Our dessert kiosks sell hollow, open-mouthed fish-shaped waffle cones (taiyaki) filled with ice cream.
We need our own electric countertop taiyaki maker for them and for resale, 1,500 machines a year.

1. Cones 95 to 120 mm long and 65 to 90 mm wide, to fit our paper sleeves. The wall should be 3 to 5 mm everywhere.
2. At least 45 cones an hour with one cook. Our batter bakes in about 3 minutes at 180 °C and must brown on both sides.
3. In slow hours, half the capacity must run alone.
4. Baking temperature adjustable from 100 to 250 °C. The cook must see when it is reached, and hear when a batch is due.
5. Supply: one 220 V, 16 A socket.
6. The bay is 660 mm wide and 700 mm deep, with a shelf 450 mm above the counter. Handles, opened parts and moving parts must all stay inside.
7. No movement may need more than 40 N. Handles are held with bare hands all shift, and any one must stand 150 N pressed down at its middle.
8. The cook must have no loose hot parts to put down between batches.
9. Mass 22 kg at most. Leave 25 mm clear underneath for a cloth.
10. Expect batter, grease, steam and wet wiping every day.
11. Electrical safety to IEC 60335-1. A stuck temperature control must not let the machine overheat. Baking surfaces must be fit for food.
12. Works cost at most 300 euros.

The maker is a catering-equipment firm with machining, sheet-metal, welding, polishing and assembly departments. It buys from regular suppliers of plastics, castings, forgings, springs, glass, rubber, wire goods, coatings and electrical parts.

**Design reasoning**

**What one bake must deliver**

1. **Four cones a load.** With 3 minutes of baking and about 1.5 minutes of handling, a cavity gives a cone every 4.5 minutes. Four cavities give 4 × 60 / 4.5 = 53 an hour; two would give 27.

2. **Two moulds of two fish, each with its own controls.** Half the machine can then run alone. Both leaves are heated, to brown both sides, and the shut mould is turned over to spread the batter round the cores. I estimate 4.8 kg for a shut pair, centred 92 mm from its hinge. The nearer handle is 125 mm out, so turning takes 4.8 × 9.81 × 92 / 125 = 35 N. One mould with four fish would need about 70 N.

**Fitting two opening moulds into one bay**

3. **Hinge along the long edge, running front to back.** Each leaf is 158 × 248 mm and starts 13 mm from the hinge axis, which is 224 mm above the counter. Hinged on its short edge, it would sweep to 224 + 13 + 248 = 485 mm and hit the shelf. On its long edge the highest point is a grip, at 401 mm.

4. **The moulds share the middle of the deck.** Two moulds lying open side by side measure 4 × 171 = 684 mm over their leaves, too wide for the bay. One behind the other, they would add at least 248 mm to a depth of about 600. With hinge axes 230 mm apart, the base is 600 mm wide. The price is that one mould opens or turns only while the other lies shut on its outer side. One cook tends one mould at a time anyway.

**Making the hollow and letting go of the cone**

5. **Each fish has a mouth core on its own hinge.** Loose cores are ruled out by the brief. A common bar would lift both cores together, so one sticking cone would hold up the other. Each core's root is forked round a knuckle on the core leaf and turns on a 4 mm pin. Two wave washers should hold it at any angle: about 0.09 Nm is needed and 0.2 Nm expected, to be tested.

6. **A tapered tongue in a 105 × 76 mm fish.** The gap on the faces is 3.6 to 4.2 mm. At the edges it reaches about 6.5 mm.

**Leaves that are light, hot and clean**

7. **Die-cast aluminium A380.** Iron leaves of the same shape would add about 3 kg to a pair and bring the turning force to about 56 N. The plate is 4.5 mm thick and the fish walls 3.5 mm. One leaf has a 5 mm rim that laps the other's raised face, with 1 mm of side clearance, to keep batter in.

8. **Sol-gel ceramic non-stick.** PTFE stands only about 260 °C, and the unsensed leaf reaches an estimated 273 with the dial at its end.

9. **A hinge with room for heat.** At 300 °C a lug's end moves out by 115 × 23e-6 × 275 = 0.7 mm. The lugs therefore have 1.8 mm of play at the pin's collar and 1 mm at its washer. The 9.7 mm journals run in 10 mm holes.

**Heat within one socket**

10. **Four 800 W tubular heaters, one in each leaf.** 3,200 / 220 = 14.5 A; 1,000 W heaters would draw 18 A. A spring-steel clamp presses each 8 mm tube into a cast channel.

11. **One capillary thermostat per mould, sensing the core leaf.** The cost aim decides this, as it saves two thermostats a machine. The unsensed leaf runs hotter: it rises an estimated 303 / 275 times as far above the room as the sensed one, to 25 + 225 × 303 / 275 = 273 °C with the dial at its end, 250. Each leaf has its own 300 °C manual-reset cut-out in case a thermostat sticks. Cut-outs at 350 would let the faces peak at an estimated 391 °C, close to the coat's 400, and cooking oil can catch fire from about 360. A dial to 300 would take the unsensed leaf to 328 and trip its cut-out.

12. **An amber lamp across the heaters' supply, and a timer with a buzzer.** The lamp goes out at the set temperature. The timer only signals; it does not switch the heat.

**Bare hands and a 150 N push**

13. **Phenolic grips on M10 stems.** Each grip starts 8 mm from its hot boss, and its root is hollow round the stem for 30 mm. At the lock nut the stem sees 150 × 64.5 / 53 = 183 MPa, against 450 for class A2-70, or about 340 at 300 °C. The peak in the core leaf's boss is estimated at 47 MPa, to be tested; A380 yields near 110 at 205 °C but only near 55 at 260. At the dial's end the margin is thus too small for an estimate, and the boss must be made thicker before release.

14. **Brackets in 5 mm stainless steel.** Pressing the core leaf's grip with the mould open puts 150 × 160 / 92 = 261 N on the front rest stud, besides the leaf's weight. The leaf rocks there and lifts its rear lug with about 120 N. At 46 mm from the middle of the bracket's sheet that is 5.5 Nm. Just below the pin the upright is 20.8 mm wide, so the stress is 5,500 / (20.8 × 5² / 6) = 63 MPa, against 210 for 304. The same push on a leaf held upright decides the thickness: the core leaf's front lug then carries 150 × 308 / 181 = 255 N, and its bracket sees 255 × 46 / 86.7 = 135 MPa. A 3 mm bracket would reach 135 × 5² / 3² = 375 MPa and bend. At 200 °C, though, 304 yields near 127: how hot the bracket gets must be worked out, or its sheet go to 6 mm, at 94 MPa.

**A base that stays stiff and sheds batter**

15. **A 1.2 mm folded housing with two channels under the deck.** A 3 mm housing without channels would bring the mass to about 23 kg. The fascia leans back under the deck's lip, and its top edge turns up behind the lip, so spills run off in front.

**Making, at 1,500 machines a year**

- Housing, fascia, floor, rails, brackets, covers, liners and heater clamps: laser-cut and, except the flat liners, bent. This needs no press tools. Each sheet has one thickness, with reliefs where bends meet.
- Leaves: die-cast, 3,000 of each kind. This asks for draft, even walls, and lugs and knuckles cored from behind. Threads and lug holes are machined.
- Mouth cores: gravity die-cast in A356, then milled for the fork, drilled and coated.
- Feet: die-cast zinc, chromed. Knobs: injection-moulded. Grips: phenolic pressed round their stems.
- Pivot pins and rest studs: turned from 303 bar.
- Insulating pads and fascia films: cut on steel-rule dies.
- Bought: heaters, thermostats, cut-outs, timers, buzzers, rockers, lamps, fuses, terminals, conduits and fittings, cord and fasteners.

**Order of assembly**

1. Press the clinch nuts into the sheets. Weld the rails and fascia into the housing.
2. Stick on the films. Screw down the brackets, then fit the controls, glands, terminals and buzzers.
3. Draw each bulb and its leads through fittings and conduit together.
4. On each leaf fit heater, bulb where there is one, clamp, cut-out, pillars, liner, pad, cover, rest studs and grip.
5. Pin the cores to the core leaf. Interleave the lugs of both leaves, push in the pivot pins and lock their nuts.
6. Lower each mould between its brackets and screw the pins on from outside.
7. Finish the wiring, close the floor with its feet on, and test earth, insulation, heat and alarm.

**Check against the brief**

The model does not yet have the changes that points 1, 7 and 10 below ask for before release: it still has the smaller cores and leaves, the thick tail and fins, the thinner grip boss, and rockers and timers without caps or seals.

1. Cone size: met, 105 × 76 mm. Wall: met on the faces, **missed** at the edges, up to about 6.5 mm. Tail and fins are solid, about 12 and 7 mm thick, and so is the end of the body between core and tail, up to about 20 mm. Before release the core must grow toward tail and sides, and tail and fins become thinner, until all measure 3 to 5 mm, over the rays too; the cone's release must then be tried.
2. Output: 53 an hour worked out; to be tested, with the browning.
3. Half capacity alone: met, each mould of two fish has its own power switch, fuse and thermostat.
4. Temperature: met on the sensed leaf, the dial runs from 50 to 250 °C. At 180 the other leaf runs near 196; if the sides brown unevenly, it needs its own thermostat. Lamp and buzzer are fitted.
5. Supply: met at 220 V with 14.5 A. At 242 V the heaters draw 16.0 A, which leaves no margin: the buyer must say how high the supply runs, and for 242 V the heaters must drop to 750 W, at 15.0 A.
6. Bay: width met, 600 mm shut; a left core swung to its stop reaches 34 mm past the base, 634 in all. Grown some 18 mm toward the tail, as 1 asks, it would take up about 650 of the 660, to be checked. Height met, 401 of 450 mm in the swing. Depth met as drawn, about 605 of 700 mm from grips to conduit loops; check the loops on the first machine.
7. Turning force: estimated 35 N, without hinge friction, conduits and the grown cores; to be tested. Above 40 N, the nearer grip must move outward. Grip warmth: to be tested. 150 N on one grip with the leaves at rest: bracket and stem hold by calculation; the casting, once its boss is made thicker, is to be tested hot, also under the same push on a leaf held upright, which loads its front bracket more. That bracket holds cold, at 135 MPa against 210; hot it is still open, and so are the pivot pin's neck and M6 screw, which take the same moment and must be worked out. Pressing both grips of an open mould with 150 N each takes the rear bracket to about 97 MPa.
8. No loose parts: met, if the washers hold as expected.
9. Mass: met, estimated at 19.4 kg. Clearance: met, 30.7 mm under the floor's screw heads.
10. Wet wiping: to be tested, once the rockers and timers have caps or seals, which the model lacks.
11. IEC 60335-1 and food contact: to be tested. Overheating: not shown yet. With a stuck thermostat the 300 °C cut-outs keep the faces to a peak near 391 − 50 = 341 °C, below the 360 or so from which cooking oil can catch fire, but by only 19 °C on an estimate. To be tested: that the peak stays below 360, and that no cut-out trips while baking at 250, with the unsensed leaf near 273. If either fails, that leaf needs its own thermostat, so that the cut-outs can trip lower.
12. Cost: not costed; parts and work must be added up against the 300 euros before release. One thermostat per mould, sheet parts without press tools and standard controls serve it.

Two further trade-offs: a shut mould stands 302 mm high, because insulation, cover and studs lie behind each leaf. The cavity with its mouth seat takes 135 mm of the 158 mm leaf, so the lands at its ends are narrow.

design.py (build123d, millimetres) builds the pieces and their assembly, and ends with product, the parts list, where each made piece names the folder of its shop programs. Its other words: bodies: what moves as one, the first standing still; joins: how the copies of a body hold; joints: a tree, each at 0 in the pose drawn; flexible: thin and springy; stops: copies that meet at the end of a range; cables: drawn only; order: each copy with the way it comes from, and how far; show: about six seconds of the product at work; yearly: how many are made in a year; spec: the ratings, loads, sizes and flows of such a product. Part 1 of 2:

FILE: design.py
"""Twin open-mouth taiyaki maker: two flip moulds, each with two fish and two cores, on one base. 220 V, 3.2 kW."""
from functools import cache
from math import atan, cos, degrees, radians, sin, tan

from build123d import *


# Base
WIDTH, DEPTH, HEIGHT, LIP = 600, 330, 112, 20
SHEET, BEND_R = 1.2, 1.2
BASE_Z = 35
DECK_Z = BASE_Z + HEIGHT
SEAM, RELIEF = 0.2, 1.5  # gap between folded edges that are welded; slot at the end of a bend
FLANGE, RETURN_Y = 18, 22  # flanges under the base, and where those of the sides begin
BOTTOM_W, BOTTOM_Y = WIDTH - 6, (1, DEPTH - SHEET - SEAM)
SIDE_SCREWS = [(s * (WIDTH / 2 - 10), y) for s in (-1, 1) for y in (75, DEPTH - 75)]
FRONT_SCREWS = [(s * 100, 11) for s in (-1, 1)]
VENT, VENTS = (90, 5), [(s * (70 + 20 * k), DEPTH / 2) for s in (-1, 1) for k in range(8)]
FEET = [(s * 269, y) for s in (-1, 1) for y in (30, DEPTH - 30)]
RAIL_L, RAIL_H, RAIL_Y = WIDTH - 6, 22, (28, 96)  # channels under the brackets and the rest studs
STATIONS = (-115, 115)  # x of each mould's pivot axis
FOOT_D, FOOT_NECK, FOOT_CONE, FOOT_WALL, FOOT_H = 56, 25, 18, 2.5, BASE_Z - SHEET
M4_HOLE, M5_HOLE, M6_HOLE, M8_HOLE, CLINCH_HOLE, GLAND_HOLE, FUSE_HOLE = 4.5, 5.5, 6.6, 9, 5.4, 16.4, 12.4

# Control panel: x across, y up its face, z out of it
LEAN, PANEL_W, PANEL_TUCK = 6, WIDTH - 2 * (SHEET + SEAM), 1
PANEL_H = (HEIGHT - LIP + PANEL_TUCK) / cos(radians(LEAN))
PANEL_LEDGE = PANEL_H * sin(radians(LEAN)) - SHEET / 2 - SEAM
PANEL_EAR, PANEL_UP = 15, 10  # side flanges, and the edge that stands up behind the deck's lip
FIELD, FILM, OVERLAY, OVERLAY_DROP = 298, 0.5, (297, 86, 6), 2
FIELDS, CONTROL_Y = (-FIELD / 2, FIELD / 2), 48
POWER_X, ALARM_X, LAMP_X, KNOB_X, TIMER_X = -84, -55, -31, 22.5, 90.5
POWER_W, ALARM_W, ROCKER_H = 22, 11, 30  # standard rocker cut-outs 22 x 30 and 11 x 30
LAMP_HOLE, SHAFT_HOLE, STAT_PITCH, TIMER_CUT = 14.3, 9, 28, (40.5, 50.5)  # thermostat face: two M4 at 28
SKIRT_D, KNOB_D, KNOB_H, KNOB_WALL, KNOB_Z = 56, 42, 26, 2, 1
SHAFT_D, SHAFT_FLAT, SHAFT_TOP = 6, 4.6, 23  # standard 6 mm D-shaft
HUB_Z, CLIP_L, CLIP_T = 6, 5, 0.3  # the mouth of the knob's hub, and the spring clip in it
TICKS, TICK_STEP = 21, 10  # one tick for each 10 C from 50 to 250, read at the top
HEAT_RANGE = [90 - (TICKS - 1) * TICK_STEP, 90 + 20]  # from 250 C to off, which lies 20 degrees before the first tick

# Bought units: how far each case stands off its panel
SWITCH_DEEP, LAMP_DEEP, STAT_DEEP, TIMER_DEEP, BUZZER_DEEP, BLOCK_DEEP, CUTOUT_DEEP, FUSE_DEEP = 20, 26, 36, 62, 20, 18, 10, 34
TAB_L, HEATER_PIN, LOCK_WASHER, GLAND_IN, GLAND_OUT, CONDUIT_D = 8, 14, 0.8, 10, 25, 10
LAMP_TABS, STAT_TABS, BUZZER_TABS, FUSE_TABS = [(0, -3), (0, 3)], [(-10, -16), (10, -16)], [(0, -8), (0, 8)], [(0, -3.5), (0, 3.5)]

# Back wall, as x and z
WALL_ROW = 108
CONDUITS, FUSES = [(s * x, WALL_ROW) for s in (-1, 1) for x in (93, 137)], [(-55, WALL_ROW), (55, WALL_ROW)]
CONNECTORS = [(x, 75) for x in STATIONS]
BUZZERS, BUZZER_PITCH = [(-205, 85), (205, 85)], 40
BLOCK, BLOCK_PITCH, CORD, EARTH = (0, WALL_ROW), 48, (0, 72), (45, 75)

# Pivots
BRACKET_T, BRACKET_R, BRACKET_Y = 5, 5, 26
BRACKET_FOOT, BRACKET_RELIEF, UPRIGHT_W, UPRIGHT_TOP = (74, 60), 5, 30, 20
BRACKET_SCREWS = [(s * 30, y) for s in (-1, 1) for y in (14, 46)]
PIN_NECK, PIN_HEX = (10, 12), 12
PIN_D, PIN_THREAD, PIN_TAP, LUG_HOLE, NUT_WASHER = 9.7, 8, 11, 10, 1.6
LUG_R, LUG_W, LUG_END, LUG_PLAY = 10, 16, 115, 0.4
COLLAR_PLAY, NUT_PLAY = 1.8, 1  # a hot leaf grows 0.7 toward each collar, and a bracket may stand 0.8 off
LUG_POCKET = (19, 9)  # cores each lug from behind, and leaves an even wall round its hole
PIN_COLLAR = DEPTH / 2 - BRACKET_Y - BRACKET_T - LUG_END - COLLAR_PLAY
PIN_SHOULDER = PIN_COLLAR + COLLAR_PLAY + 2 * LUG_W + LUG_PLAY + NUT_PLAY

# Leaves: the origin is the middle of the baking face, depths are measured from that face, and the pivot axis lies in it
LEAF_W, LEAF_L, LEAF_T, LEAF_X = 158, 248, 15, 92
RIM_H, RIM_W, STEP_H, STEP_W, DRAFT = 5, 3.3, 5.3, 4, 2
PLATE_T, WALL = 4.5, 3.5
SPIGOT_IN, SPIGOT_W, SPIGOT_Z = 5.1, 1.7, 19  # the lip that stands inside the cover and keeps grease out
BOSS_R, BOSS_END, BOSS_IN = 9.2, LEAF_L / 2 + 24, 3
BOSS_BLEND = 16  # spreads the core leaf's low boss into its front wall; drawn as a straight web
RIM_BOSS, CORE_BOSS = (33, -5), (-68, -15)
TIE, TIE_X = (5, 13), {1: 34, -1: 40}  # rib from the wall behind each grip's boss to the heater's channel
GRIP_L, GRIP_D, GRIP_ROOT, GRIP_NOSE, GRIP_GAP, LOCK_NUT = 123, 31, 26, 2.5, 8, 5
GRIP_SLEEVE = (16, 30)  # air round the stem keeps the root of the grip cool
STEM_D, STEM_PITCH, STEM_L, STEM_IN, BOSS_THREAD = 10, 1.5, 120, 15, 17.5  # M10 bolt, and how far it goes into the boss

# Fish: x runs from tail to mouth
FISH_Y = (-60, 60)
BODY = [(-40, 10), (-17, 23), (8, 27.5), (48, 31)]  # x, half width
BODY_DEPTH, BODY_SLOPE, MOUTH_X, MOUTH_R = 12.4, 0.13, 22, 45
TAIL_LOBE, TAIL_DEPTH = [(-19, -7), (-56, 29), (-73, 16), (-55, -7)], 6
FINS = [[(-30, 8), (14, 18), (6, 40), (-24, 33)], [(-28, -8), (-22, -33), (-6, -32), (-4, -12)], [(0, -14), (3, -38), (19, -35), (20, -16)]]
TAIL_PAD = [(-73.5, -31), (-52, -31), (-27, -6), (-27, 6), (-52, 31), (-73.5, 31)]  # behind the tail
FIN_PAD = [(-34, -18), (-26, -38), (23, -42), (24, 20), (9, 45), (-29, 37)]  # behind the fins
TAIL_X, TAIL_RAYS = -26, [(180 + a, 17, 36 if a else 30) for a in (-30, -17, 0, 17, 30)]  # angle, from, to
FIN_DEPTH, FIN_RAYS = 3.5, [(-16, 100, 21, 30), (-10, 98, 23, 32), (-4, 96, 25, 33.5), (2, 94, 27, 35), (-16, -96, 22, 29), (-10, -94, 23, 29), (7, -92, 28, 34), (13, -90, 28, 33)]
SCALE_X, SCALE_R, SCALE_PITCH, SCALE_ROWS = -31, 4.6, (5.5, 7.4), (1, 2, 3, 4, 3, 4, 5)
EYE, GILL_X, GILL_R, GILL_ARC = (15.5, 9), 32, 23.5, 80
CORE_PLAN = [(-18, 17.5), (26, 25.5), (65, 24)]  # x, half width
CORE_SIDE = [(-24, 5.6), (27, 11.8), (47, 11.8), (70, 5.2)]  # x, half thickness
SEAT_PLAY, SEAT_SINK = 0.3, 0.15  # a core's root beds on the floor of its seat, and has play at its sides and above
HINGE_X, HINGE_Z, HINGE_PIN, CORE_SWING = 58, 4, (4, 40), 158.5  # each core swings on a knuckle of the core leaf
HINGE_HOLE, HINGE_DRAFT = 4.3, 1  # the knuckle's hole is cast; the pin is loose in it, so that the core finds its seat
KNUCKLE_R, KNUCKLE_W, WAVE_T, WAVE_GAP = 4.5, 14, 0.5, 0.7  # a wave washer on each side holds the core at any angle
KNUCKLE_POCKET = (5, 7)  # cores the knuckle from behind
FORK_W, FORK_X = KNUCKLE_W + 2 * WAVE_GAP, HINGE_X - KNUCKLE_R - 0.7  # the slot in the core's root

# Behind each leaf
HEATER_D, HEATER_Z, HEATER_PITCH, HEATER_Y, HEATER_END = 8, 24, 34, (-85, 79), 92
CHANNEL_LIP, CHANNEL_DROP = 1.6, 0.5  # heater and bulb lie in half-round channels, whose lips end just short of their middles
CHANNEL_SLOT = (3.4, 9.5)  # cores the heater's channel where it stands tall: its width, and how far behind the face it ends
PINCH, BULB_PINCH = 0.4, 0.6  # heater and bulb stand so much proud of the clamp's bosses: the bulb more, as the clamp arches between the inner legs
CLAMP_Z, CLAMP_T, CLAMP_R, CLAMP_W, CLAMP_Y, CLAMP_EDGE = HEATER_Z + HEATER_D / 2 - PINCH, 0.5, 2, 122, (-108, 86), 9
CLAMP_SCREWS = [(s * HEATER_PITCH, y) for s in (-1, 1) for y in (-60, 0, 60)]
CUTOUT, CUTOUT_HOLE, LEAF_EARTH, EARTH_Z = (0, 12), 21, (32, 106), 20
BULB_D, BULB_L, BULB_Y = 6, 50, -32
BULB_Z = CLAMP_Z + BULB_PINCH - BULB_D / 2
CAPILLARY_X = HEATER_PITCH / 4  # under the clamp, the capillary runs between the middle bosses and the heater's channel
PILLAR_L, PAD, PAD_HOLE, LINER_T = 20, (112, 206, 12), 10, 0.5
LINER_Z = CLAMP_Z + CLAMP_T + PILLAR_L

# Covers and rest studs
COVER_W, COVER_L, COVER_T, COVER_R, GLAND_Z = 150, 240, 0.8, 18, 38
COVER_Z = LINER_Z + LINER_T + PAD[2] + COVER_T
COVER_SEAM, COVER_RELIEF = 0.1, 1
STUDS = [(0, -74), (0, 74)]
STUD_D, STUD_WAIST, STUD_H, STUD_EDGE = 22, 17, 16, 1
STUD_FLANGE, STUD_HEAD = 2, 5
STUD_BORE, STUD_SEAT = 11, 8  # counterbore for the cover's screw

# Both leaves rest level on their studs
AXIS_H = COVER_Z + STUD_H
AXIS_Z = DECK_Z + AXIS_H
SWING = 180

ON = (Align.CENTER, Align.CENTER, Align.MIN)
UNDER = (Align.CENTER, Align.CENTER, Align.MAX)


def folded(plane, points, thickness, radius, start, end):
    """Sheet bent along the points of its middle line, from start to end along the plane's normal."""
    with BuildPart() as sheet:
        with BuildSketch(plane.offset(start)):
            with BuildLine():
                FilletPolyline(*points, radius=radius + thickness / 2)
            trace(line_width=thickness)
        extrude(amount=end - start, dir=plane.z_dir)
    return sheet.part


def turned(*points):
    """A solid of revolution about z from its (radius, z) corners."""
    with BuildPart() as round_part:
        with BuildSketch(Plane.XZ):
            Polygon(*points, align=None)
        revolve(axis=Axis.Z)
    return round_part.part


def drafted(sketch, start, end, angle=DRAFT):
    """The sketch, extruded from height start to height end, narrowing as it goes."""
    with BuildPart() as prism:
        extrude(sketch, amount=end - start, dir=(0, 0, 1))
        sides = [face for face in prism.faces() if abs(face.normal_at().Z) < 0.5]
        draft(sides, Plane.XY, angle if end > start else -angle)
    return Pos(0, 0, start) * prism.part


def outline(points, radius):
    """A polygon with rounded corners."""
    with BuildSketch() as shape:
        Polygon(*points, align=None)
        fillet(shape.vertices(), radius)
    return shape.sketch


def disc(radius):
    with BuildSketch() as shape:
        Circle(radius)
    return shape.sketch


def slab(width, length, radius, at=(0, 0)):
    with BuildSketch() as shape, Locations(at):
        RectangleRounded(width, length, radius)
    return shape.sketch


# ---------------------------------------------------------------- base

BRACKETS = [Pos(x, DEPTH / 2, DECK_Z) * Rot(0, 0, turn) * Pos(0, BRACKET_Y - DEPTH / 2) for x in STATIONS for turn in (0, 180)]
DECK_HOLES = [tuple((place * Pos(*hole)).position)[:2] for place in BRACKETS for hole in BRACKET_SCREWS]
RAILS = [Pos(0, DEPTH / 2, DECK_Z - SHEET) * Rot(0, 0, turn) * Pos(0, -DEPTH / 2) for turn in (0, 180)]
RAIL_HOLES = [(x, y) for x, y in DECK_HOLES if y < DEPTH / 2]
WALL_SCREWS = [*CONNECTORS, *((x + s * pitch / 2, z) for (x, z), pitch in [(BLOCK, BLOCK_PITCH), *((b, BUZZER_PITCH) for b in BUZZERS)] for s in (-1, 1))]
WALL_HOLES = [(GLAND_HOLE, [*CONDUITS, CORD]), (FUSE_HOLE, FUSES), (M4_HOLE, WALL_SCREWS), (4, [EARTH])]


def make_housing():
    """Deck with sides, back and front lip folded down."""
    # The four corners are TIG-welded and dressed by hand; their seams are drawn open
    t, corner = SHEET, SHEET + BEND_R
    x, top, low = WIDTH / 2 - t / 2, DECK_Z - t / 2, BASE_Z + t / 2
    with BuildPart() as housing:
        add(folded(Plane.XZ, [(FLANGE - WIDTH / 2, low), (-x, low), (-x, top), (x, top), (x, low), (WIDTH / 2 - FLANGE, low)], t, BEND_R, -DEPTH, 0))
        with Locations((0, 0, DECK_Z), (0, DEPTH, DECK_Z)):
            Box(WIDTH, 2 * corner, 2 * corner, mode=Mode.SUBTRACT)
        with Locations((0, 0, BASE_Z), (0, DEPTH, BASE_Z)):
            Box(WIDTH, 2 * RETURN_Y, corner + t, align=ON, mode=Mode.SUBTRACT)
        with Locations((0, DEPTH / 2, BASE_Z)), GridLocations(2 * x, DEPTH - RETURN_Y + RELIEF, 2, 2):
            Box(t, RETURN_Y - RELIEF, corner + t, align=ON)
        add(folded(Plane.YZ, [(t / 2, DECK_Z - LIP), (t / 2, top), (DEPTH - t / 2, top), (DEPTH - t / 2, BASE_Z)], t, BEND_R, corner - WIDTH / 2, WIDTH / 2 - corner))
        for y, drop in ((t / 2, LIP), (DEPTH - t / 2, HEIGHT)):
            with Locations((0, y, DECK_Z - corner)):
                Box(WIDTH - 2 * (t + SEAM), t, drop - corner, align=UNDER)
        for d, places, z in ((M5_HOLE, DECK_HOLES, top), (CLINCH_HOLE, SIDE_SCREWS, low)):
            with Locations(*((*p, z) for p in places)):
                Cylinder(d / 2, t, mode=Mode.SUBTRACT)
        with BuildSketch(Plane.XZ.offset(-DEPTH)):
            for d, places in WALL_HOLES:
                with Locations(*places):
                    Circle(d / 2)
        extrude(amount=t, mode=Mode.SUBTRACT)
    return housing.part


def make_rail():
    """Channel that carries brackets and rest studs across to the side walls"""
    t, front, rear = SHEET, RAIL_Y[0] + SHEET / 2, RAIL_Y[1] - SHEET / 2
    with BuildPart() as rail:
        add(folded(Plane.YZ, [(front, -RAIL_H), (front, -t / 2), (rear, -t / 2), (rear, -RAIL_H)], t, BEND_R, -RAIL_L / 2, RAIL_L / 2))
        with Locations(*RAIL_HOLES):
            Cylinder(CLINCH_HOLE / 2, t, align=UNDER, mode=Mode.SUBTRACT)
    return rail.part


PANEL = Pos(0, SHEET, BASE_Z + SHEET / 2) * Rot(90 - LEAN, 0, 0) * Pos(0, 0, SHEET / 2)


@cache
def cutouts(taller=0):
    """Openings for one station's controls."""
    with BuildSketch() as openings:
        for x, width, height in ((POWER_X, POWER_W, ROCKER_H), (ALARM_X, ALARM_W, ROCKER_H), (TIMER_X, *TIMER_CUT)):
            with Locations((x, 0)):
                Rectangle(width, height + taller)
        for x, d in ((LAMP_X, LAMP_HOLE), (KNOB_X, SHAFT_HOLE), (KNOB_X - STAT_PITCH / 2, M4_HOLE), (KNOB_X + STAT_PITCH / 2, M4_HOLE)):
            with Locations((x, 0)):
                Circle(d / 2)
    return openings.sketch


def make_panel():
    """Leaning fascia; its lower flange lies level, and its upper one turns up behind the deck's lip, which sheds spills over it."""
    t, s, c = SHEET, sin(radians(LEAN)), cos(radians(LEAN))
    x, flat, mid = PANEL_W / 2 - t / 2, PANEL_W / 2 - t - BEND_R, -t / 2
    y, z = PANEL_H - PANEL_LEDGE * s, mid + PANEL_LEDGE * c
    with BuildPart() as panel:
        add(folded(Plane.YZ, [(FLANGE * s, mid - FLANGE * c), (0, mid), (PANEL_H, mid), (y, z), (y + PANEL_UP * c, z + PANEL_UP * s)], t, BEND_R, -flat, flat))
        add(folded(Plane.XZ, [(-x, -PANEL_EAR), (-x, mid), (x, mid), (x, -PANEL_EAR)], t, BEND_R, 2 - PANEL_H, -2))
        with BuildSketch(), Locations(*((x, CONTROL_Y) for x in FIELDS)):
            add(cutouts())
        extrude(amount=-t, mode=Mode.SUBTRACT)
        with Locations(*(PANEL.inverse() * Pos(*p, BASE_Z) for p in FRONT_SCREWS)):
            Cylinder(CLINCH_HOLE / 2, 4 * t, mode=Mode.SUBTRACT)
    return panel.part


def make_overlay():
    """Self-adhesive fascia film of one station."""
    with BuildPart() as overlay:
        with BuildSketch():
            add(slab(*OVERLAY, (0, -OVERLAY_DROP)))
            add(cutouts(taller=1.2), mode=Mode.SUBTRACT)
        extrude(amount=FILM)
    return overlay.part


def make_bottom():
    """Vented floor with an upturned rear edge"""
    t, (y0, y1) = SHEET, BOTTOM_Y
    with BuildPart() as bottom:
        add(folded(Plane.YZ, [(y0, t / 2), (y1 - t / 2, t / 2), (y1 - t / 2, FLANGE)], t, BEND_R, -BOTTOM_W / 2, BOTTOM_W / 2))
        with BuildSketch():
            with Locations(*VENTS):
                SlotOverall(*VENT, rotation=90)
            with Locations(*SIDE_SCREWS, *FRONT_SCREWS):
                Circle(M4_HOLE / 2)
            with Locations(*FEET):
                Circle(M8_HOLE / 2)
        extrude(amount=t, mode=Mode.SUBTRACT)
    return bottom.part


def foot_hollow():
    """The room under a foot, and its screw hole"""
    r, neck, w = FOOT_D / 2, FOOT_NECK / 2, FOOT_WALL
    return turned((0, 0), (r - 1.3 * w, 0), (r - 1.4 * w, 2), (neck - w, FOOT_CONE - 1.5), (neck - w - 0.8, FOOT_H - 3), (M8_HOLE / 2 + 0.1, FOOT_H - 3), (M8_HOLE / 2, FOOT_H), (0, FOOT_H))


def make_foot():
    r, neck = FOOT_D / 2, FOOT_NECK / 2
    with BuildPart() as foot:
        add(turned((0, 0), (r, 0), (r, 3), (neck, FOOT_CONE), (neck - 0.5, FOOT_H), (0, FOOT_H)))
        add(foot_hollow(), mode=Mode.SUBTRACT)
        fillet([e for e in foot.edges().filter_by(GeomType.CIRCLE) if 1 < e.arc_center.Z < FOOT_H - 1 and e.radius > M8_HOLE / 2 + 1], 1.5)
    return foot.part


def upright():
    """The bracket's upright above its bend, about the pivot hole."""
    drop = AXIS_H - BRACKET_T - BRACKET_R
    with BuildSketch() as shape:
        Circle(UPRIGHT_TOP / 2)
        Polygon((-UPRIGHT_W / 2, -drop), (UPRIGHT_W / 2, -drop), (UPRIGHT_TOP / 2, 0), (-UPRIGHT_TOP / 2, 0), align=None)
        Circle(M6_HOLE / 2, mode=Mode.SUBTRACT)
    return shape.sketch


def bracket_foot():
    """The foot, whose ears reach forward on both sides of the upright's bend."""
    corner = BRACKET_T + BRACKET_R
    with BuildSketch() as shape:
        add(slab(*BRACKET_FOOT, 2, (0, 1 + BRACKET_FOOT[1] / 2)))
        Rectangle(UPRIGHT_W + 2 * BRACKET_RELIEF, 2 * corner, mode=Mode.SUBTRACT)
        with Locations((0, corner)), GridLocations(UPRIGHT_W + BRACKET_RELIEF, 0, 2, 1):
            Circle(BRACKET_RELIEF / 2, mode=Mode.SUBTRACT)
        with Locations(*BRACKET_SCREWS):
            Circle(M4_HOLE / 2, mode=Mode.SUBTRACT)
    return shape.sketch


def make_bracket():
    t, corner = BRACKET_T, BRACKET_T + BRACKET_R
    with BuildPart() as bracket:
        extrude(bracket_foot(), amount=t)
        with BuildSketch(Plane.YZ), Locations((corner, corner)):
            Circle(corner)
            Circle(BRACKET_R, mode=Mode.SUBTRACT)
            Rectangle(corner, corner, align=Align.MAX, mode=Mode.INTERSECT)
        extrude(amount=UPRIGHT_W / 2, both=True)
        with BuildSketch(Plane.XZ), Locations((0, AXIS_H)):
            add(upright())
        extrude(amount=-t)
    return bracket.part

def make_pivot_pin():
    """Tapped neck for the bracket's screw, hexagon collar, journal for two lugs, and an M6 end whose nut locks a washer against the journal's shoulder."""
    (neck_d, neck_l), r, end = PIN_NECK, PIN_D / 2, PIN_SHOULDER + PIN_THREAD
    with BuildPart() as pin:
        add(turned((0, 0), (neck_d / 2 - 0.4, 0), (neck_d / 2, 0.4), (neck_d / 2, neck_l), (PIN_HEX / 2, neck_l), (7, neck_l + 1), (7, PIN_COLLAR - 0.5), (PIN_HEX / 2, PIN_COLLAR), (r, PIN_COLLAR),
                   (r, PIN_SHOULDER - 1), (r - 0.4, PIN_SHOULDER), (2.3, PIN_SHOULDER), (2.3, PIN_SHOULDER + 1.5), (3, PIN_SHOULDER + 1.5), (3, end - 0.7), (2.3, end), (0, end)))
        with BuildSketch():
            RegularPolygon(PIN_HEX / 2, 6, major_radius=False)
        extrude(amount=end, mode=Mode.INTERSECT)
        add(Rot(180, 0, 0) * tapped(6, 1, PIN_TAP, PIN_TAP + 3), mode=Mode.SUBTRACT)
    return pin.part

def make_knob():
    """Dished grip on a graduated skirt, cored from behind round a D-bore."""
    skirt, r, h = SKIRT_D / 2, KNOB_D / 2, KNOB_H
    with BuildPart() as knob:
        with BuildSketch(Plane.XZ) as section:
            with BuildLine():
                Polyline((0, h - 2), (5, h - 2))
                ThreePointArc((5, h - 2), (9.5, h - 1.4), (14, h))
                Polyline((14, h), (r - 1.5, h), (r, 5.5), (skirt - 0.05, 2), (skirt, 0), (0, 0), (0, h - 2))
            make_face()
            fillet(section.vertices().group_by(Axis.Y)[-1].sort_by(Axis.X)[-1], 3)
        revolve(axis=Axis.Z)
        add(knob_hollow(), mode=Mode.SUBTRACT)
        with BuildSketch(Plane.YZ.offset(r + 0.8), mode=Mode.PRIVATE) as groove:
            Polygon((-0.7, 5.3), (0, 4.7), (0.7, 5.3), align=None)
        ticks = [Solid.extrude(groove.sketch.face(), Vector(1, 0, -0.5) * (2.5 if k % 5 else 4.5)) for k in range(TICKS)]
        add([Rot(0, 0, k * TICK_STEP) * tick for k, tick in enumerate(ticks)], mode=Mode.SUBTRACT)
    return knob.part


def knob_hollow():
    """The knob's inside, with a seat for the clip and a D-bore that guides the shaft's end"""
    skirt, r, w, roof = SKIRT_D / 2, KNOB_D / 2, KNOB_WALL, KNOB_H - 2 - KNOB_WALL
    with BuildPart() as hollow:
        add(turned((0, 0), (skirt - w, 0), (skirt - w - 0.1, 0.6), (r - w, 4), (r - w - 1.4, roof + 1), (r - w - 2.4, roof + 2), (14, roof + 2), (5, roof), (4.7, HUB_Z), (0, HUB_Z)))
        extrude(d_section(2 * CLIP_T), amount=HUB_Z + CLIP_L)
        add(drafted(d_section(0.4), HUB_Z + CLIP_L, roof, 0.6))
    return hollow.part


def d_section(grow=0):
    """The D-shaft's section, larger by grow."""
    d = SHAFT_D + grow
    with BuildSketch() as shape:
        Circle(d / 2)
        with Locations((0, d / 2 - SHAFT_FLAT - grow)):
            Rectangle(d, d, align=(Align.CENTER, Align.MIN), mode=Mode.INTERSECT)
    return shape.sketch


# ---------------------------------------------------------------- moulds

def tapped(d, pitch, thread, depth):
    """A blind tapped hole that goes down from z = 0, with its drill's point."""
    r = (d - pitch) / 2
    return turned((0, -depth - 0.6 * r), (r, -depth), (r, -thread), (d / 2, -thread), (d / 2, 0), (0, 0))


def pillow(plan, radii, side, grow):
    """A body under z = 0: plan is x and half width, with the radii of its corners; side is x and depth. Its sides slope and its edge is round."""
    with BuildPart() as body:
        with BuildSketch(mode=Mode.PRIVATE) as top:
            Polygon(*((x, -y) for x, y in plan), *reversed(plan), align=None)
            for (x, _), radius in zip(plan, radii):
                fillet(top.vertices().filter_by_position(Axis.X, x - 0.01, x + 0.01), radius)
            offset(amount=grow)
        add(drafted(top.sketch, 0, -19 - grow, 13))
        with BuildSketch(Plane.XZ) as profile:
            Polygon(*((x, -z - grow) for x, z in side), (side[-1][0], 1), (side[0][0], 1), align=None)
            if len(side) > 2:
                fillet(profile.vertices().group_by(Axis.Y)[0], 40)
        extrude(amount=40, both=True, mode=Mode.INTERSECT)
        edges = [edge for face in body.faces() if face.normal_at().Z < -0.8 for edge in face.edges()]
        fillet([edge for edge in edges if edges.count(edge) == 1], 5 + grow)
    return body.part


def half_core(grow=0, shallower=0):
    """The lower half of a mouth core: a flat, tapered tongue on a thicker root."""
    return pillow(CORE_PLAN, (14, 80, 9), [(x, z - shallower) for x, z in CORE_SIDE], grow)


def fish_body(grow=0):
    """The fish's body, which ends in the arc of its open mouth."""
    with BuildPart() as body:
        add(pillow(BODY, (9, 50, 80, 11), [(x, BODY_DEPTH + BODY_SLOPE * x) for x in (-50, 55)], grow))
        with Locations((MOUTH_X + MOUTH_R, 0, -BODY_DEPTH)):
            Cone(MOUTH_R - grow + 1.5, MOUTH_R - grow - 1.5, 28, mode=Mode.SUBTRACT)
    return body.part


@cache
def fish():
    """Half a fish, as the hollow that it leaves: body, tail, fins, the seat for the core's root, scales, rays, eye and gill."""
    floor = Pos(0, 0, -BODY_DEPTH) * Rot(0, degrees(atan(BODY_SLOPE)), 0)
    lobe = drafted(outline(TAIL_LOBE, 7), 0, -TAIL_DEPTH, 20)
    one_scale = Rot(0, -13, 0) * turned((0, -0.7), (SCALE_R - 0.6, -0.7), (SCALE_R + 0.8, 2.3), (0, 2.3))
    ray = lambda x, depth, angle, r0, r1: Pos(x, 0, 0.5 - depth) * Rot(0, 0, angle) * Rot(0, 90, 0) * turned((0, r0 - 1), (1.3, r0 + 1), (1.3, r1 - 1.5), (0, r1))
    with BuildPart() as hollow:
        add([fish_body(), half_core(SEAT_PLAY, SEAT_PLAY - SEAT_SINK), lobe, lobe.mirror(Plane.XZ), *(drafted(outline(fin, 5), 0, -FIN_DEPTH, 20) for fin in FINS)])
        with BuildPart():
            for row, count in enumerate(SCALE_ROWS):
                with Locations(floor * Pos(SCALE_X + row * SCALE_PITCH[0], 0, 0.2)), GridLocations(0, SCALE_PITCH[1], 1, count):
                    add(one_scale)
        add([*(ray(TAIL_X, TAIL_DEPTH, *r) for r in TAIL_RAYS), *(ray(x, FIN_DEPTH, *r) for x, *r in FIN_RAYS)])
        with Locations(floor * Pos(*EYE, 0.3)):
            Torus(3.4, 1.2)
        with BuildSketch(Plane(floor * Pos(GILL_X, 0, 0.4) * Rot(0, 0, 180 - GILL_ARC / 2) * Rot(90, 0, 0))), Locations((GILL_R, 0)):
            Circle(1.5)
        revolve(axis=Axis.Z.located(floor * Pos(GILL_X, 0)), revolution_arc=GILL_ARC)
    return hollow.part


def heater_path(end):
    """An M of four legs, whose outer ones run back to y = end."""
    p, (front, rear) = HEATER_PITCH, HEATER_Y
    with BuildLine() as path:
        for s in (-1, 1):
            Line((1.5 * p * s, end), (1.5 * p * s, front))
            ThreePointArc((1.5 * p * s, front), (p * s, front - p / 2), (p / 2 * s, front))
            Line((p / 2 * s, front), (p / 2 * s, rear))
        ThreePointArc((-p / 2, rear), (0, rear + p / 2), (p / 2, rear))
    return Wire(path.edges())


def heater_band(width):
    """A band along the heater's heated length."""
    with BuildSketch() as band:
        with BuildLine():
            add(heater_path(HEATER_END - 10))
            offset(amount=width / 2)
        make_face()
    return band.sketch


def heater_tube(end):
    with BuildPart() as tube:
        with BuildSketch(Plane.XZ.offset(-end)), Locations((-1.5 * HEATER_PITCH, 0)):
            Circle(HEATER_D / 2)
        sweep(path=heater_path(end))
    return tube.part


# Tapped bosses of the back: x, y, height, thread, pitch, the thread's depth and the drill's
BACK_HOLES = [*((*p, CLAMP_Z, 5, 0.8, 9, 11.5) for p in STUDS), *((*p, CLAMP_Z, 4, 0.7, 9.5, 12) for p in (*CLAMP_SCREWS, CUTOUT)), (*LEAF_EARTH, EARTH_Z, 4, 0.7, 9.5, 12)]


def standing(sketch, depth, angle=DRAFT):
    """A rib, pad or boss on the back of the plate, down to that depth, with a radius at its root."""
    with BuildPart() as feature:
        add(drafted(sketch, -PLATE_T, -depth, angle))
        with Locations((0, 0, -PLATE_T)):
            Box(2 * LEAF_W, 2 * LEAF_L, 1, align=ON)
        fillet(feature.faces().filter_by(Plane.XY).sort_by(Axis.Z)[1].inner_wires()[0].edges(), 1)
        with BuildSketch(Plane.XY.offset(1 - PLATE_T)):
            add(sketch)
            offset(amount=1.5)
        extrude(amount=-depth, mode=Mode.INTERSECT)
    return feature.part


@cache
def leaf_back():
    """What stands in a leaf's hollow back: the wall round each fish, the heater's channel, the bulb's, and the bosses"""
    with BuildPart() as back:
        with Locations(*((0, y) for y in FISH_Y)):
            add([fish_body(WALL), half_core(WALL), standing(outline(TAIL_PAD, 3), TAIL_DEPTH + WALL + 0.2, 5), standing(outline(FIN_PAD, 6), FIN_DEPTH + WALL, 10)])
        split(bisect_by=Plane.XY.offset(1 - PLATE_T), keep=Keep.BOTTOM)
        slot = drafted(heater_band(CHANNEL_SLOT[0]), HEATER_D / 2 - HEATER_Z - 1, -CHANNEL_SLOT[1])
        add(standing(heater_band(HEATER_D + 2 * CHANNEL_LIP), HEATER_Z - CHANNEL_DROP, 1.5) - Pos(0, 0, -HEATER_Z) * heater_tube(HEATER_END) - slot.fillet(0.8, slot.faces().sort_by(Axis.Z)[-1].edges()))
        add(standing(slab(BULB_D + 2 * CHANNEL_LIP, BULB_L + 6, 2, (0, BULB_Y)), BULB_Z - CHANNEL_DROP, 1.5))
        with Locations((0, BULB_Y, -BULB_Z)):
            Cylinder(BULB_D / 2, BULB_L + 0.4, rotation=(90, 0, 0), mode=Mode.SUBTRACT)
        add([standing(Pos(x, y) * disc(d + 1.1), high) for x, y, high, d, *_ in BACK_HOLES])
    return back.part


def ear(x, z, r, y0, y1, flat, parting, reach=0):
    """A lug or boss along y: round about (x, z), square toward the height flat, and drafted from the parting; reach: a web along x to the leaf."""
    with BuildPart() as part:
        with BuildSketch(Plane.XZ.offset(-y0)):
            with Locations((x, z)):
                Circle(r)
            with Locations((x, (z + flat) / 2)):
                Rectangle(2 * r, abs(z - flat))
            if reach:
                with Locations((x, z)):
                    Trapezoid(2 * (r + (z - flat) * tan(radians(DRAFT))), z - flat, 90 - DRAFT, align=(Align.CENTER, Align.MAX))
                with Locations((x + reach / 2, -LEAF_T)):
                    Rectangle(abs(reach), LEAF_T - STEP_H * (reach < 0), align=(Align.CENTER, Align.MIN))
        extrude(amount=y0 - y1)
        plan = slab(2 * r + abs(reach), y1 - y0 + 10 * (not reach), 1.5, (x + reach / 2, (y0 + y1) / 2 - 5 * (not reach)))
        add(drafted(plan, parting, parting + 30, 1.5).fuse(drafted(plan, parting, parting - 30, 1.5)), mode=Mode.INTERSECT)
    return part.part


def lug_end(side):
    """The rim leaf (side 1) has the outer lugs, the core leaf (side -1) the inner ones."""
    return LUG_END - (LUG_W + LUG_PLAY) * (side < 0)


def knuckle():
    """The lug on which a core swings; it stands at the end of the core's seat"""
    end, floor = CORE_PLAN[-1][0], -CORE_SIDE[1][1]
    with BuildPart() as lug:
        with BuildSketch(Plane.XZ):
            with BuildLine():
                Polyline((end, 0), (end + 1, -2), (end - 4, floor), (HINGE_X - KNUCKLE_R - 0.4, floor))
                CenterArc((HINGE_X, HINGE_Z - SEAT_SINK), KNUCKLE_R, 0, 180)
            make_hull()
        extrude(amount=KNUCKLE_W, both=True)
        plan = slab(40, KNUCKLE_W + 2 * (HINGE_Z - floor) * tan(radians(1)), 1, (HINGE_X, 0))
        add(drafted(plan, floor, 10, 1), mode=Mode.INTERSECT)
    return lug.part


@cache
def leaf_casting(side):
    """A leaf as it leaves the die, without holes. The rim leaf (side 1) has its hinge toward -x, the core leaf (side -1) toward +x."""
    inset = lambda by, r: slab(LEAF_W - 2 * by, LEAF_L - 2 * by, r)
    facing = lambda shape: shape if side > 0 else shape.mirror(Plane.YZ)
    parting, (x, z), front = -LEAF_T if side > 0 else -STEP_H, RIM_BOSS if side > 0 else CORE_BOSS, -LEAF_L / 2
    with BuildPart() as leaf:
        if side > 0:
            add(drafted(inset(0, 1.5), parting, RIM_H))
            add(drafted(inset(RIM_W - 0.3, 1.3), RIM_H, 0, 3.5), mode=Mode.SUBTRACT)
        else:
            add(drafted(inset(0, 1.5), parting, -LEAF_T))
            add(drafted(inset(STEP_W, 1.5), parting, 0, 3.5))
            blend = [(x, front + 2), (x, -BOSS_END + 2), (x + BOSS_R - 2, -BOSS_END + 2), (x + BOSS_R + BOSS_BLEND + 2, front + 2)]
            add(drafted(outline(blend, 0.5), parting, -LEAF_T))
        add(drafted(inset(SPIGOT_IN, 1.5), -LEAF_T, -SPIGOT_Z))
        for y in (-lug_end(side), lug_end(side) - LUG_W):
            add(ear(-side * LEAF_X, 0, LUG_R, y, y + LUG_W, -LEAF_T, parting, side * (LEAF_X - LEAF_W / 2 + 2.5)))
            pocket = slab(*LUG_POCKET, 2.5, (-side * (LEAF_W + LUG_POCKET[0]) / 2, y + LUG_W / 2))
            eye = Pos(-side * LEAF_X, y) * Rot(-90, 0, 0) * turned((0, 0), (LUG_R, 0), (LUG_R, LUG_W), (0, LUG_W))
            add(drafted(pocket, -LEAF_T, -LUG_HOLE / 2 - WALL, 4) - eye, mode=Mode.SUBTRACT)
        add(ear(x, z, BOSS_R, -BOSS_END, front + BOSS_IN, parting, parting))
        hollow = drafted(inset(SPIGOT_IN + SPIGOT_W, 3), -SPIGOT_Z, -PLATE_T, 2.5)
        add(hollow.fillet(1.5, hollow.edges().group_by(Axis.Z)[-1]), mode=Mode.SUBTRACT)
        add([facing(leaf_back()), facing(drafted(slab(*TIE, 1, (TIE_X[side], front + SPIGOT_IN + 1 + TIE[1] / 2)), 1 - PLATE_T, -SPIGOT_Z))])
        add([Pos(0, y) * facing(fish()) for y in FISH_Y], mode=Mode.SUBTRACT)
        if side < 0:
            add([Pos(0, y) * facing(knuckle()) for y in FISH_Y])
            add([drafted(slab(*KNUCKLE_POCKET, 2, (-HINGE_X - 2.5, y)), -15, -4, 4) for y in FISH_Y], mode=Mode.SUBTRACT)
    return leaf.part


def leaf_holes(side):
    """Places of the tapped holes, each looking out of its mouth, with thread, pitch, its depth and the drill's."""
    x, z = RIM_BOSS if side > 0 else CORE_BOSS
    return [(Pos(x, -BOSS_END, z) * Rot(90, 0, 0), STEM_D, STEM_PITCH, BOSS_THREAD, BOSS_THREAD + 3.5), *((Pos(side * x, y, -high) * Rot(180, 0, 0), *size) for x, y, high, *size in BACK_HOLES)]


def boss_core(side):
    """The hole that is cast in the grip's boss, up to the wall behind it"""
    deep = BOSS_END - LEAF_L / 2 + (3.5 if side > 0 else 0.5)
    return leaf_holes(side)[0][0] * turned((0, -deep), (2.8, -deep), ((STEM_D - STEM_PITCH) / 2 - 0.15, 0), (0, 0))


def knuckle_core(y):
    """The hole that is cast through the knuckle at y; it widens toward the leaf's nearer end"""
    reach, r = KNUCKLE_W / 2 + 0.5, HINGE_HOLE / 2
    place = Pos(-HINGE_X, y, HINGE_Z - SEAT_SINK) * Rot(-90 if y > 0 else 90, 0, 0)
    return place * turned((0, -reach), (r, -reach), (r + 2 * reach * tan(radians(HINGE_DRAFT)), reach), (0, reach))


def make_leaf(side):
    with BuildPart() as leaf:
        add(leaf_casting(side))
        with BuildPart(mode=Mode.SUBTRACT):
            with Locations((-side * LEAF_X, 0)):
                Cylinder(LUG_HOLE / 2, LEAF_L, rotation=(90, 0, 0))
            if side < 0:
                add([knuckle_core(y) for y in FISH_Y])
            add([boss_core(side), *(place * tapped(*size) for place, *size in leaf_holes(side))])
    return leaf.part


def make_rim_leaf():
    return make_leaf(1)


def make_core_leaf():
    return make_leaf(-1)


def core_casting():
    with BuildPart() as core:
        add(half_core())
        mirror(about=Plane.XY)
    return core.part


def make_mouth_core():
    """Tongue whose root is forked round its knuckle, on which it swings up to give off its cone."""
    with BuildPart() as core:
        add(core_casting())
        with Locations((FORK_X, 0)):
            Box(20, FORK_W, 30, align=(Align.MIN, Align.CENTER, Align.CENTER), mode=Mode.SUBTRACT)
        with Locations((HINGE_X, 0, HINGE_Z)):
            Cylinder(HINGE_PIN[0] / 2, 60, rotation=(90, 0, 0), mode=Mode.SUBTRACT)
    return core.part


CLAMP_HOLES = [(M5_HOLE, STUDS), (M4_HOLE, CLAMP_SCREWS), (CUTOUT_HOLE, [CUTOUT])]


def make_heater_clamp():
    """Channel of spring strip, which screws between all the heater's legs bend over heater and bulb"""
    t, x = CLAMP_T, CLAMP_W / 2 - CLAMP_T / 2
    with BuildPart() as clamp:
        add(folded(Plane.XZ, [(-x, CLAMP_EDGE), (-x, t / 2), (x, t / 2), (x, CLAMP_EDGE)], t, CLAMP_R, -CLAMP_Y[1], -CLAMP_Y[0]))
        for d, places in CLAMP_HOLES:
            with Locations(*places):
                Cylinder(d / 2, t, align=ON, mode=Mode.SUBTRACT)
    return clamp.part


def pad_outline(hole):
    with BuildSketch() as shape:
        RectangleRounded(PAD[0], PAD[1], 6)
        with Locations(*STUDS):
            Circle(hole / 2, mode=Mode.SUBTRACT)
    return shape.sketch


def make_liner():
    """Keeps the pad against the cover and off the live parts"""
    with BuildPart() as liner:
        extrude(pad_outline(M5_HOLE), amount=LINER_T)
    return liner.part


def make_pad():
    """Insulation between the liner and the cover"""
    with BuildPart() as pad:
        extrude(pad_outline(PAD_HOLE), amount=PAD[2])
    return pad.part


def cover_end():
    """An end flap above its bend; y = 0 is the cover's floor."""
    high = COVER_Z - LEAF_T
    with BuildSketch() as flap:
        Rectangle(COVER_W, high, align=(Align.CENTER, Align.MIN))
        fillet(flap.vertices().group_by(Axis.Y)[0], COVER_R)
        Rectangle(COVER_W, 4 * COVER_T, mode=Mode.SUBTRACT)
    return flap.sketch


def make_cover():
    """Rolled trough whose end flaps are folded up."""
    # The end seams are TIG-welded and dressed by hand; they are drawn open
    t, high = COVER_T, COVER_Z - LEAF_T
    x, y, hinge = COVER_W / 2 - t / 2, COVER_L / 2 - t / 2, COVER_W / 2 - COVER_R - COVER_RELIEF
    with BuildPart() as cover:
        add(folded(Plane.XZ, [(-x, high), (-x, t / 2), (x, t / 2), (x, high)], t, COVER_R - t, t + COVER_SEAM - COVER_L / 2, COVER_L / 2 - t - COVER_SEAM))
        with Locations((0, -COVER_L / 2), (0, COVER_L / 2)):
            Box(COVER_W - 2 * COVER_R, 6 * t, 2 * t, mode=Mode.SUBTRACT)
        add(folded(Plane.YZ, [(-y, high), (-y, t / 2), (y, t / 2), (y, high)], t, t, -hinge, hinge))
        for end in (-y, y):
            with BuildSketch(Plane.XZ.offset(end)):
                add(cover_end())
            extrude(amount=t / 2, both=True)
        with Locations(*STUDS):
            Cylinder(M5_HOLE / 2, t, align=ON, mode=Mode.SUBTRACT)
        with Locations((0, y, COVER_Z - GLAND_Z)):
            Cylinder(GLAND_HOLE / 2, t, rotation=(90, 0, 0), mode=Mode.SUBTRACT)
    return cover.part


def make_rest_stud():
    """Spool, counterbored for the screw that holds it and the cover on a pillar."""
    r, waist, h, e = STUD_D / 2, STUD_WAIST / 2, STUD_H, STUD_EDGE
    return turned((M5_HOLE / 2, 0), (r - 0.4, 0), (r, 0.4), (r, STUD_FLANGE), (waist, STUD_FLANGE + 1), (waist, h - STUD_HEAD - 1), (r, h - STUD_HEAD), (r, h - e), (r - e, h),
                  (STUD_BORE / 2, h), (STUD_BORE / 2, STUD_SEAT), (M5_HOLE / 2, STUD_SEAT))


STEM_HEAD = STEM_L - STEM_IN - GRIP_GAP


def make_stem():
    """Hexagon bolt; its head lies in the grip, which so can't turn on it."""
    with BuildPart() as stem:
        add(hexagon(16, 0, 6.4))
        Cylinder(STEM_D / 2, STEM_L, align=UNDER)
    return stem.part


def make_grip():
    """Tapered phenolic grip with a bevelled nose, moulded over its stem."""
    root, end, (bore, deep) = GRIP_ROOT / 2, GRIP_D / 2, GRIP_SLEEVE
    with BuildPart() as grip:
        add(turned((bore / 2, 0), (root - GRIP_NOSE, 0), (root, 2 * GRIP_NOSE), (end, GRIP_L - 2), (end - 1.5, GRIP_L), (0, GRIP_L), (0, deep), (bore / 2 - 0.6, deep)))
        add(Pos(0, 0, STEM_HEAD) * make_stem(), mode=Mode.SUBTRACT)
    return grip.part


# ---------------------------------------------------------------- bought parts

def hexagon(flats, start, end, bore=0):
    with BuildPart() as prism:
        with BuildSketch(Plane.XY.offset(start)):
            RegularPolygon(flats / 2, 6, major_radius=False)
            if bore:
                Circle(bore / 2, mode=Mode.SUBTRACT)
        extrude(amount=end - start)
    return prism.part

def make_screw(d, length, head_d, head_h, key=0):
    """Round-headed screw with a cross recess, or a hexagon socket for that key."""
    with BuildPart() as screw:
        Cylinder(head_d / 2, head_h, align=ON)
        fillet(screw.edges().sort_by(Axis.Z)[-1], min(0.2 * head_d, 0.8 * head_h) if head_h < d else 0.8)
        Cylinder(d / 2, length, align=UNDER)
        if key:
            add(hexagon(key, 0.45 * head_h, head_h), mode=Mode.SUBTRACT)
        else:
            with Locations((0, 0, head_h)), PolarLocations(0, 2, angular_range=180):
                Box(d, d / 4, head_h, mode=Mode.SUBTRACT)
    return screw.part


def make_dome_nut():
    with BuildPart() as nut:
        Cylinder(4.75, 12, align=ON)
        fillet(nut.edges().sort_by(Axis.Z)[-1], 4.5)
        add(hexagon(10, 0, 4.8))
        Cylinder(3, 7.2, align=ON, mode=Mode.SUBTRACT)
    return nut.part


def make_lock_washer(bore, outside):
    """DIN 6798 A, drawn as it lies when tight."""
    with BuildPart() as washer:
        with BuildSketch():
            Circle(outside / 2)
            Circle(bore / 2, mode=Mode.SUBTRACT)
            with PolarLocations(outside / 2, 11):
                Rectangle(1.8, 0.4, mode=Mode.SUBTRACT)
        extrude(amount=LOCK_WASHER)
    return washer.part


def make_clinch_nut():
    return turned((2, -0.9), (2.7, -0.9), (2.7, 0), (3.95, 0), (3.95, 2), (2, 2))


def make_gland():
    return turned((5, -8), (8, -8), (8, 0), (7.6, 3.5), (7.6, 5.5), (10.6, 5.5), (10.6, 19), (10, 22), (7.6, GLAND_OUT), (5, GLAND_OUT)) + hexagon(19, 0, 3.5, 10)

def make_fitting():
    """All-metal conduit fitting: its ferrule screws into the conduit's helix, earths it, and bushes its cut end"""
    r, bore = CONDUIT_D / 2, CONDUIT_D / 2 - 1
    with BuildPart() as fitting:
        add(turned((bore + 1, -GLAND_IN), (8, -GLAND_IN), (8, 0), (7, 0), (7, GLAND_OUT), (r, GLAND_OUT), (r, 10), (bore, 10), (bore, 1 - GLAND_IN)))
        add([hexagon(19, 0, 5, CONDUIT_D), hexagon(17, 7, 17, CONDUIT_D + 2)])
    return fitting.part


def pillar_tap(length):
    return min(11, length - 4)


def make_pillar(length):
    with BuildPart() as pillar:
        add(hexagon(8, 0, length))
        Cylinder(2.5, 8, align=UNDER)
        with Locations((0, 0, length)):
            Cylinder(2.5, pillar_tap(length), align=UNDER, mode=Mode.SUBTRACT)
    return pillar.part


def make_washer(bore, outside, thickness):
    return turned((bore / 2, 0), (outside / 2, 0), (outside / 2, thickness), (bore / 2, thickness))


def make_core_pin():
    """ISO 8745: three grooves swell its upper half, which goes in last and grips in the drilled cheek of the core's fork."""
    d, length = HINGE_PIN
    return Cylinder(d / 2, length) + Cylinder(d / 2 + 0.05, length / 2, align=ON)


def tabs(places, z, way=-1):
    """Standard 6.3 x 0.8 tabs."""
    return [Pos(x, y, z + way * TAB_L / 2) * Solid.make_box(6.3, 0.8, TAB_L, Plane((-3.15, -0.4, -TAB_L / 2))) for x, y in places]


def make_heater():
    """Sheathed element with a ceramic bush and a pin at each end."""
    with BuildPart() as heater:
        add(heater_tube(HEATER_END))
        with Locations(*(Pos(1.5 * s * HEATER_PITCH, HEATER_END) * Rot(-90, 0, 0) for s in (-1, 1))):
            add(turned((0, 0), (3.2, 0), (3.2, 6), (1.5, 6), (1.5, HEATER_PIN), (0, HEATER_PIN)))
    return heater.part


CUTOUT_TABS = [Pos(s * 7.5, 0, CUTOUT_DEEP - 1) * Rot(0, s * 90, 0) * Rot(0, 0, 90) for s in (-1, 1)]


def make_cutout():
    """Its tabs lie flat and point sideways; the reset button stands between them"""
    with BuildPart() as cutout:
        Cylinder(2, 8, align=UNDER)
        add(hexagon(16, 0, 3))
        Cylinder(7.8, CUTOUT_DEEP, align=ON)
        Cylinder(1.5, CUTOUT_DEEP + 3, align=ON)
        add([place * tab for place in CUTOUT_TABS for tab in tabs([(0, 0)], 0, 1)])
    return cutout.part


def barbs(width, half):
    """Two sprung legs that catch behind the panel, at y = half and y = -half."""
    behind = -FILM - SHEET
    with BuildPart() as legs:
        with BuildSketch(Plane.YZ):
            Polygon((half - 1, behind), (half + 0.5, behind), (half - 0.2, -9), (half - 0.2, -14), (half - 3, -14), (half - 3, -12), (half - 1, -12), align=None)
            mirror(about=Plane.YZ)
        extrude(amount=width / 2, both=True)
    return legs.part


ROCKER_TILT = 12
ROCKER_TABS = {POWER_W: [(-5.5, -6), (-5.5, 6), (5.5, -6), (5.5, 6)], ALARM_W: [(0, -6), (0, 6)]}


def make_switch(width):
    with BuildPart() as switch:
        Box(width + 3.5, ROCKER_H + 2.5, 2.5, align=ON)
        chamfer(switch.edges().group_by(Axis.Z)[-1], 0.7)
        Box(width - 0.2, ROCKER_H - 0.2, 1.5, align=UNDER)
        Box(width - 0.2, ROCKER_H - 5, SWITCH_DEEP, align=UNDER)
        add(barbs(width / 2, ROCKER_H / 2))
        add(tabs(ROCKER_TABS[width], -SWITCH_DEEP))
        Box(width - 2.6, 22.6, 14, mode=Mode.SUBTRACT)
    return switch.part


def make_rocker(width):
    with BuildPart() as rocker:
        with BuildSketch(Plane.YZ):
            with BuildLine():
                ThreePointArc((-9.5, 5.6), (0, 4.6), (9.5, 5.6))
                RadiusArc((9.5, 5.6), (10.7, -2.6), 11.03)
                Line((10.7, -2.6), (-10.7, -2.6))
                RadiusArc((-10.7, -2.6), (-9.5, 5.6), 11.03)
            make_face()
        extrude(amount=width / 2 - 1.4, both=True)
    return rocker.part


def make_lamp():
    with BuildPart() as lamp:
        add(turned((0, -LAMP_DEEP), (7, -LAMP_DEEP), (7, 0), (9.5, 0), (9.5, 1.5), (8, 3), (6, 3), (6, 0), (0, 0)))
        add(tabs(LAMP_TABS, -LAMP_DEEP))
    return lamp.part


def make_lens():
    with BuildPart() as lens:
        Cylinder(6, 4.5, align=ON)
        fillet(lens.edges().sort_by(Axis.Z)[-1], 3)
    return lens.part


def make_thermostat():
    """Case behind a bridge with two M4 holes"""
    with BuildPart() as thermostat:
        Box(36, 18, 10, align=UNDER)
        with Locations((0, -4, -10)):
            Box(36, 44, STAT_DEEP - 10, align=UNDER)
        add(tabs(STAT_TABS, -STAT_DEEP))
        with GridLocations(STAT_PITCH, 0, 2, 1):
            Hole(2, 8)
        Hole(SHAFT_D / 2 + 0.05, 14)
    return thermostat.part


def make_spindle():
    with BuildPart() as spindle:
        Cylinder(SHAFT_D / 2, 14, align=UNDER)
        extrude(d_section(), amount=SHAFT_TOP + SHEET + FILM)
    return spindle.part


def make_knob_clip():
    """Slit spring-steel D-sleeve: its barbs bite 0.2 into the hub, and its tongue presses 0.2 on the shaft's flat"""
    flat, outside = SHAFT_D / 2 - SHAFT_FLAT, SHAFT_D / 2 + CLIP_T
    with BuildPart() as clip:
        extrude(d_section(2 * CLIP_T) - d_section(), amount=CLIP_L)
        Box(1.5, SHAFT_D, CLIP_L, align=(Align.CENTER, Align.MIN, Align.MIN), mode=Mode.SUBTRACT)
        with BuildSketch(Plane.YZ):
            Polygon((flat - 0.1, 0.5), (flat + 0.2, 3.5), (flat - 0.1, 4.5), align=None)
        extrude(amount=1.5, both=True)
        with BuildSketch(Plane.XZ):
            Polygon((outside - 0.2, 1.5), (outside + 0.2, 1.5), (outside - 0.2, 4), align=None)
            mirror(about=Plane.YZ)
        extrude(amount=0.6, both=True)
    return clip.part


TIMER_PINS = {"feed": (-12, 12), "neutral": (12, 12), "common": (-12, -12), "contact": (12, -12)}


def make_timer():
    w, h = TIMER_CUT[0] - 0.4, TIMER_CUT[1] - 0.4
    with BuildPart() as timer:
        extrude(slab(48, 57, 2), amount=4)
        extrude(slab(41, 50, 1), amount=5.5)
        with Locations((0, 0, 2)):
            Box(37, 46, 4, align=ON, mode=Mode.SUBTRACT)
            with Locations((-13, 18), (13, 18)):
                Sphere(1.6)
            with PolarLocations(17.2, 11, -60, 330):
                Box(1.6, 0.5, 0.6, mode=Mode.SUBTRACT)
        Box(w, h, 1.5, align=UNDER)
        Box(w, h - 5, TIMER_DEEP, align=UNDER)
        add(barbs(20, TIMER_CUT[1] / 2))
        add(tabs(TIMER_PINS.values(), -TIMER_DEEP))
        with Locations((0, 0, 2)):
            Hole(3.05, 10)
    return timer.part


def make_dial():
    with BuildPart() as dial:
        add(turned((0, -10), (3, -10), (3, 0), (16.2, 0), (16.2, 5), (15, 5.5), (14.3, 12), (12.5, 12), (12, 8), (6.5, 8), (6.2, 15), (5.5, 15.5), (0, 15.5)))
        with Locations((0, 9.2, 8)):
            Box(1.2, 6.5, 2)
    return dial.part


def make_buzzer():
    with BuildPart() as buzzer:
        with BuildSketch():
            SlotOverall(BUZZER_PITCH + 10, 10)
            with GridLocations(BUZZER_PITCH, 0, 2, 1):
                Circle(M4_HOLE / 2, mode=Mode.SUBTRACT)
        extrude(amount=4)
        Cylinder(14, BUZZER_DEEP, align=ON)
        add(tabs(BUZZER_TABS, BUZZER_DEEP, 1))
    return buzzer.part


def make_fuse_holder():
    """Panel holder for a 6.3 x 32 fuse, with its cap outside"""
    with BuildPart() as holder:
        add(turned((0, -FUSE_DEEP), (5.3, -FUSE_DEEP), (5.3, -11), (6, -11), (6, 0), (8, 0), (8, 3), (6.5, 3), (6, 13), (0, 13)))
        add(tabs(FUSE_TABS, -FUSE_DEEP))
    return holder.part


def make_block(poles, screws):
    """Screw terminals at the x of poles, on a foot with holes at the x of screws."""
    with BuildPart() as block:
        Box(2 * max(*poles, *screws) + 12, 22, 4, align=ON)
        with Locations(*((x, 0) for x in poles)):
            Box(11, 22, BLOCK_DEEP, align=ON)
            with Locations((0, -5, BLOCK_DEEP), (0, 5, BLOCK_DEEP)):
                Hole(2.5, 4)
        with Locations(*((x, 0) for x in screws)):
            Hole(M4_HOLE / 2)
    return block.part


def make_plug():
    """CEE 7/7 plug"""
    with BuildPart() as plug:
        add(turned((0, 0), (18, 0), (18, 18), (12, 30), (6, 55), (0, 55)))
        with GridLocations(19, 0, 2, 1):
            Cylinder(2.4, 19, align=UNDER)
    return plug.part


def make_rod(d, length):
    return Cylinder(d / 2, length, align=UNDER)


# ---------------------------------------------------------------- places

def leaf_place(x, side, angle):
    return Pos(x, DEPTH / 2, AXIS_Z) * Rot(0, angle, 0) * Pos(side * LEAF_X, 0)
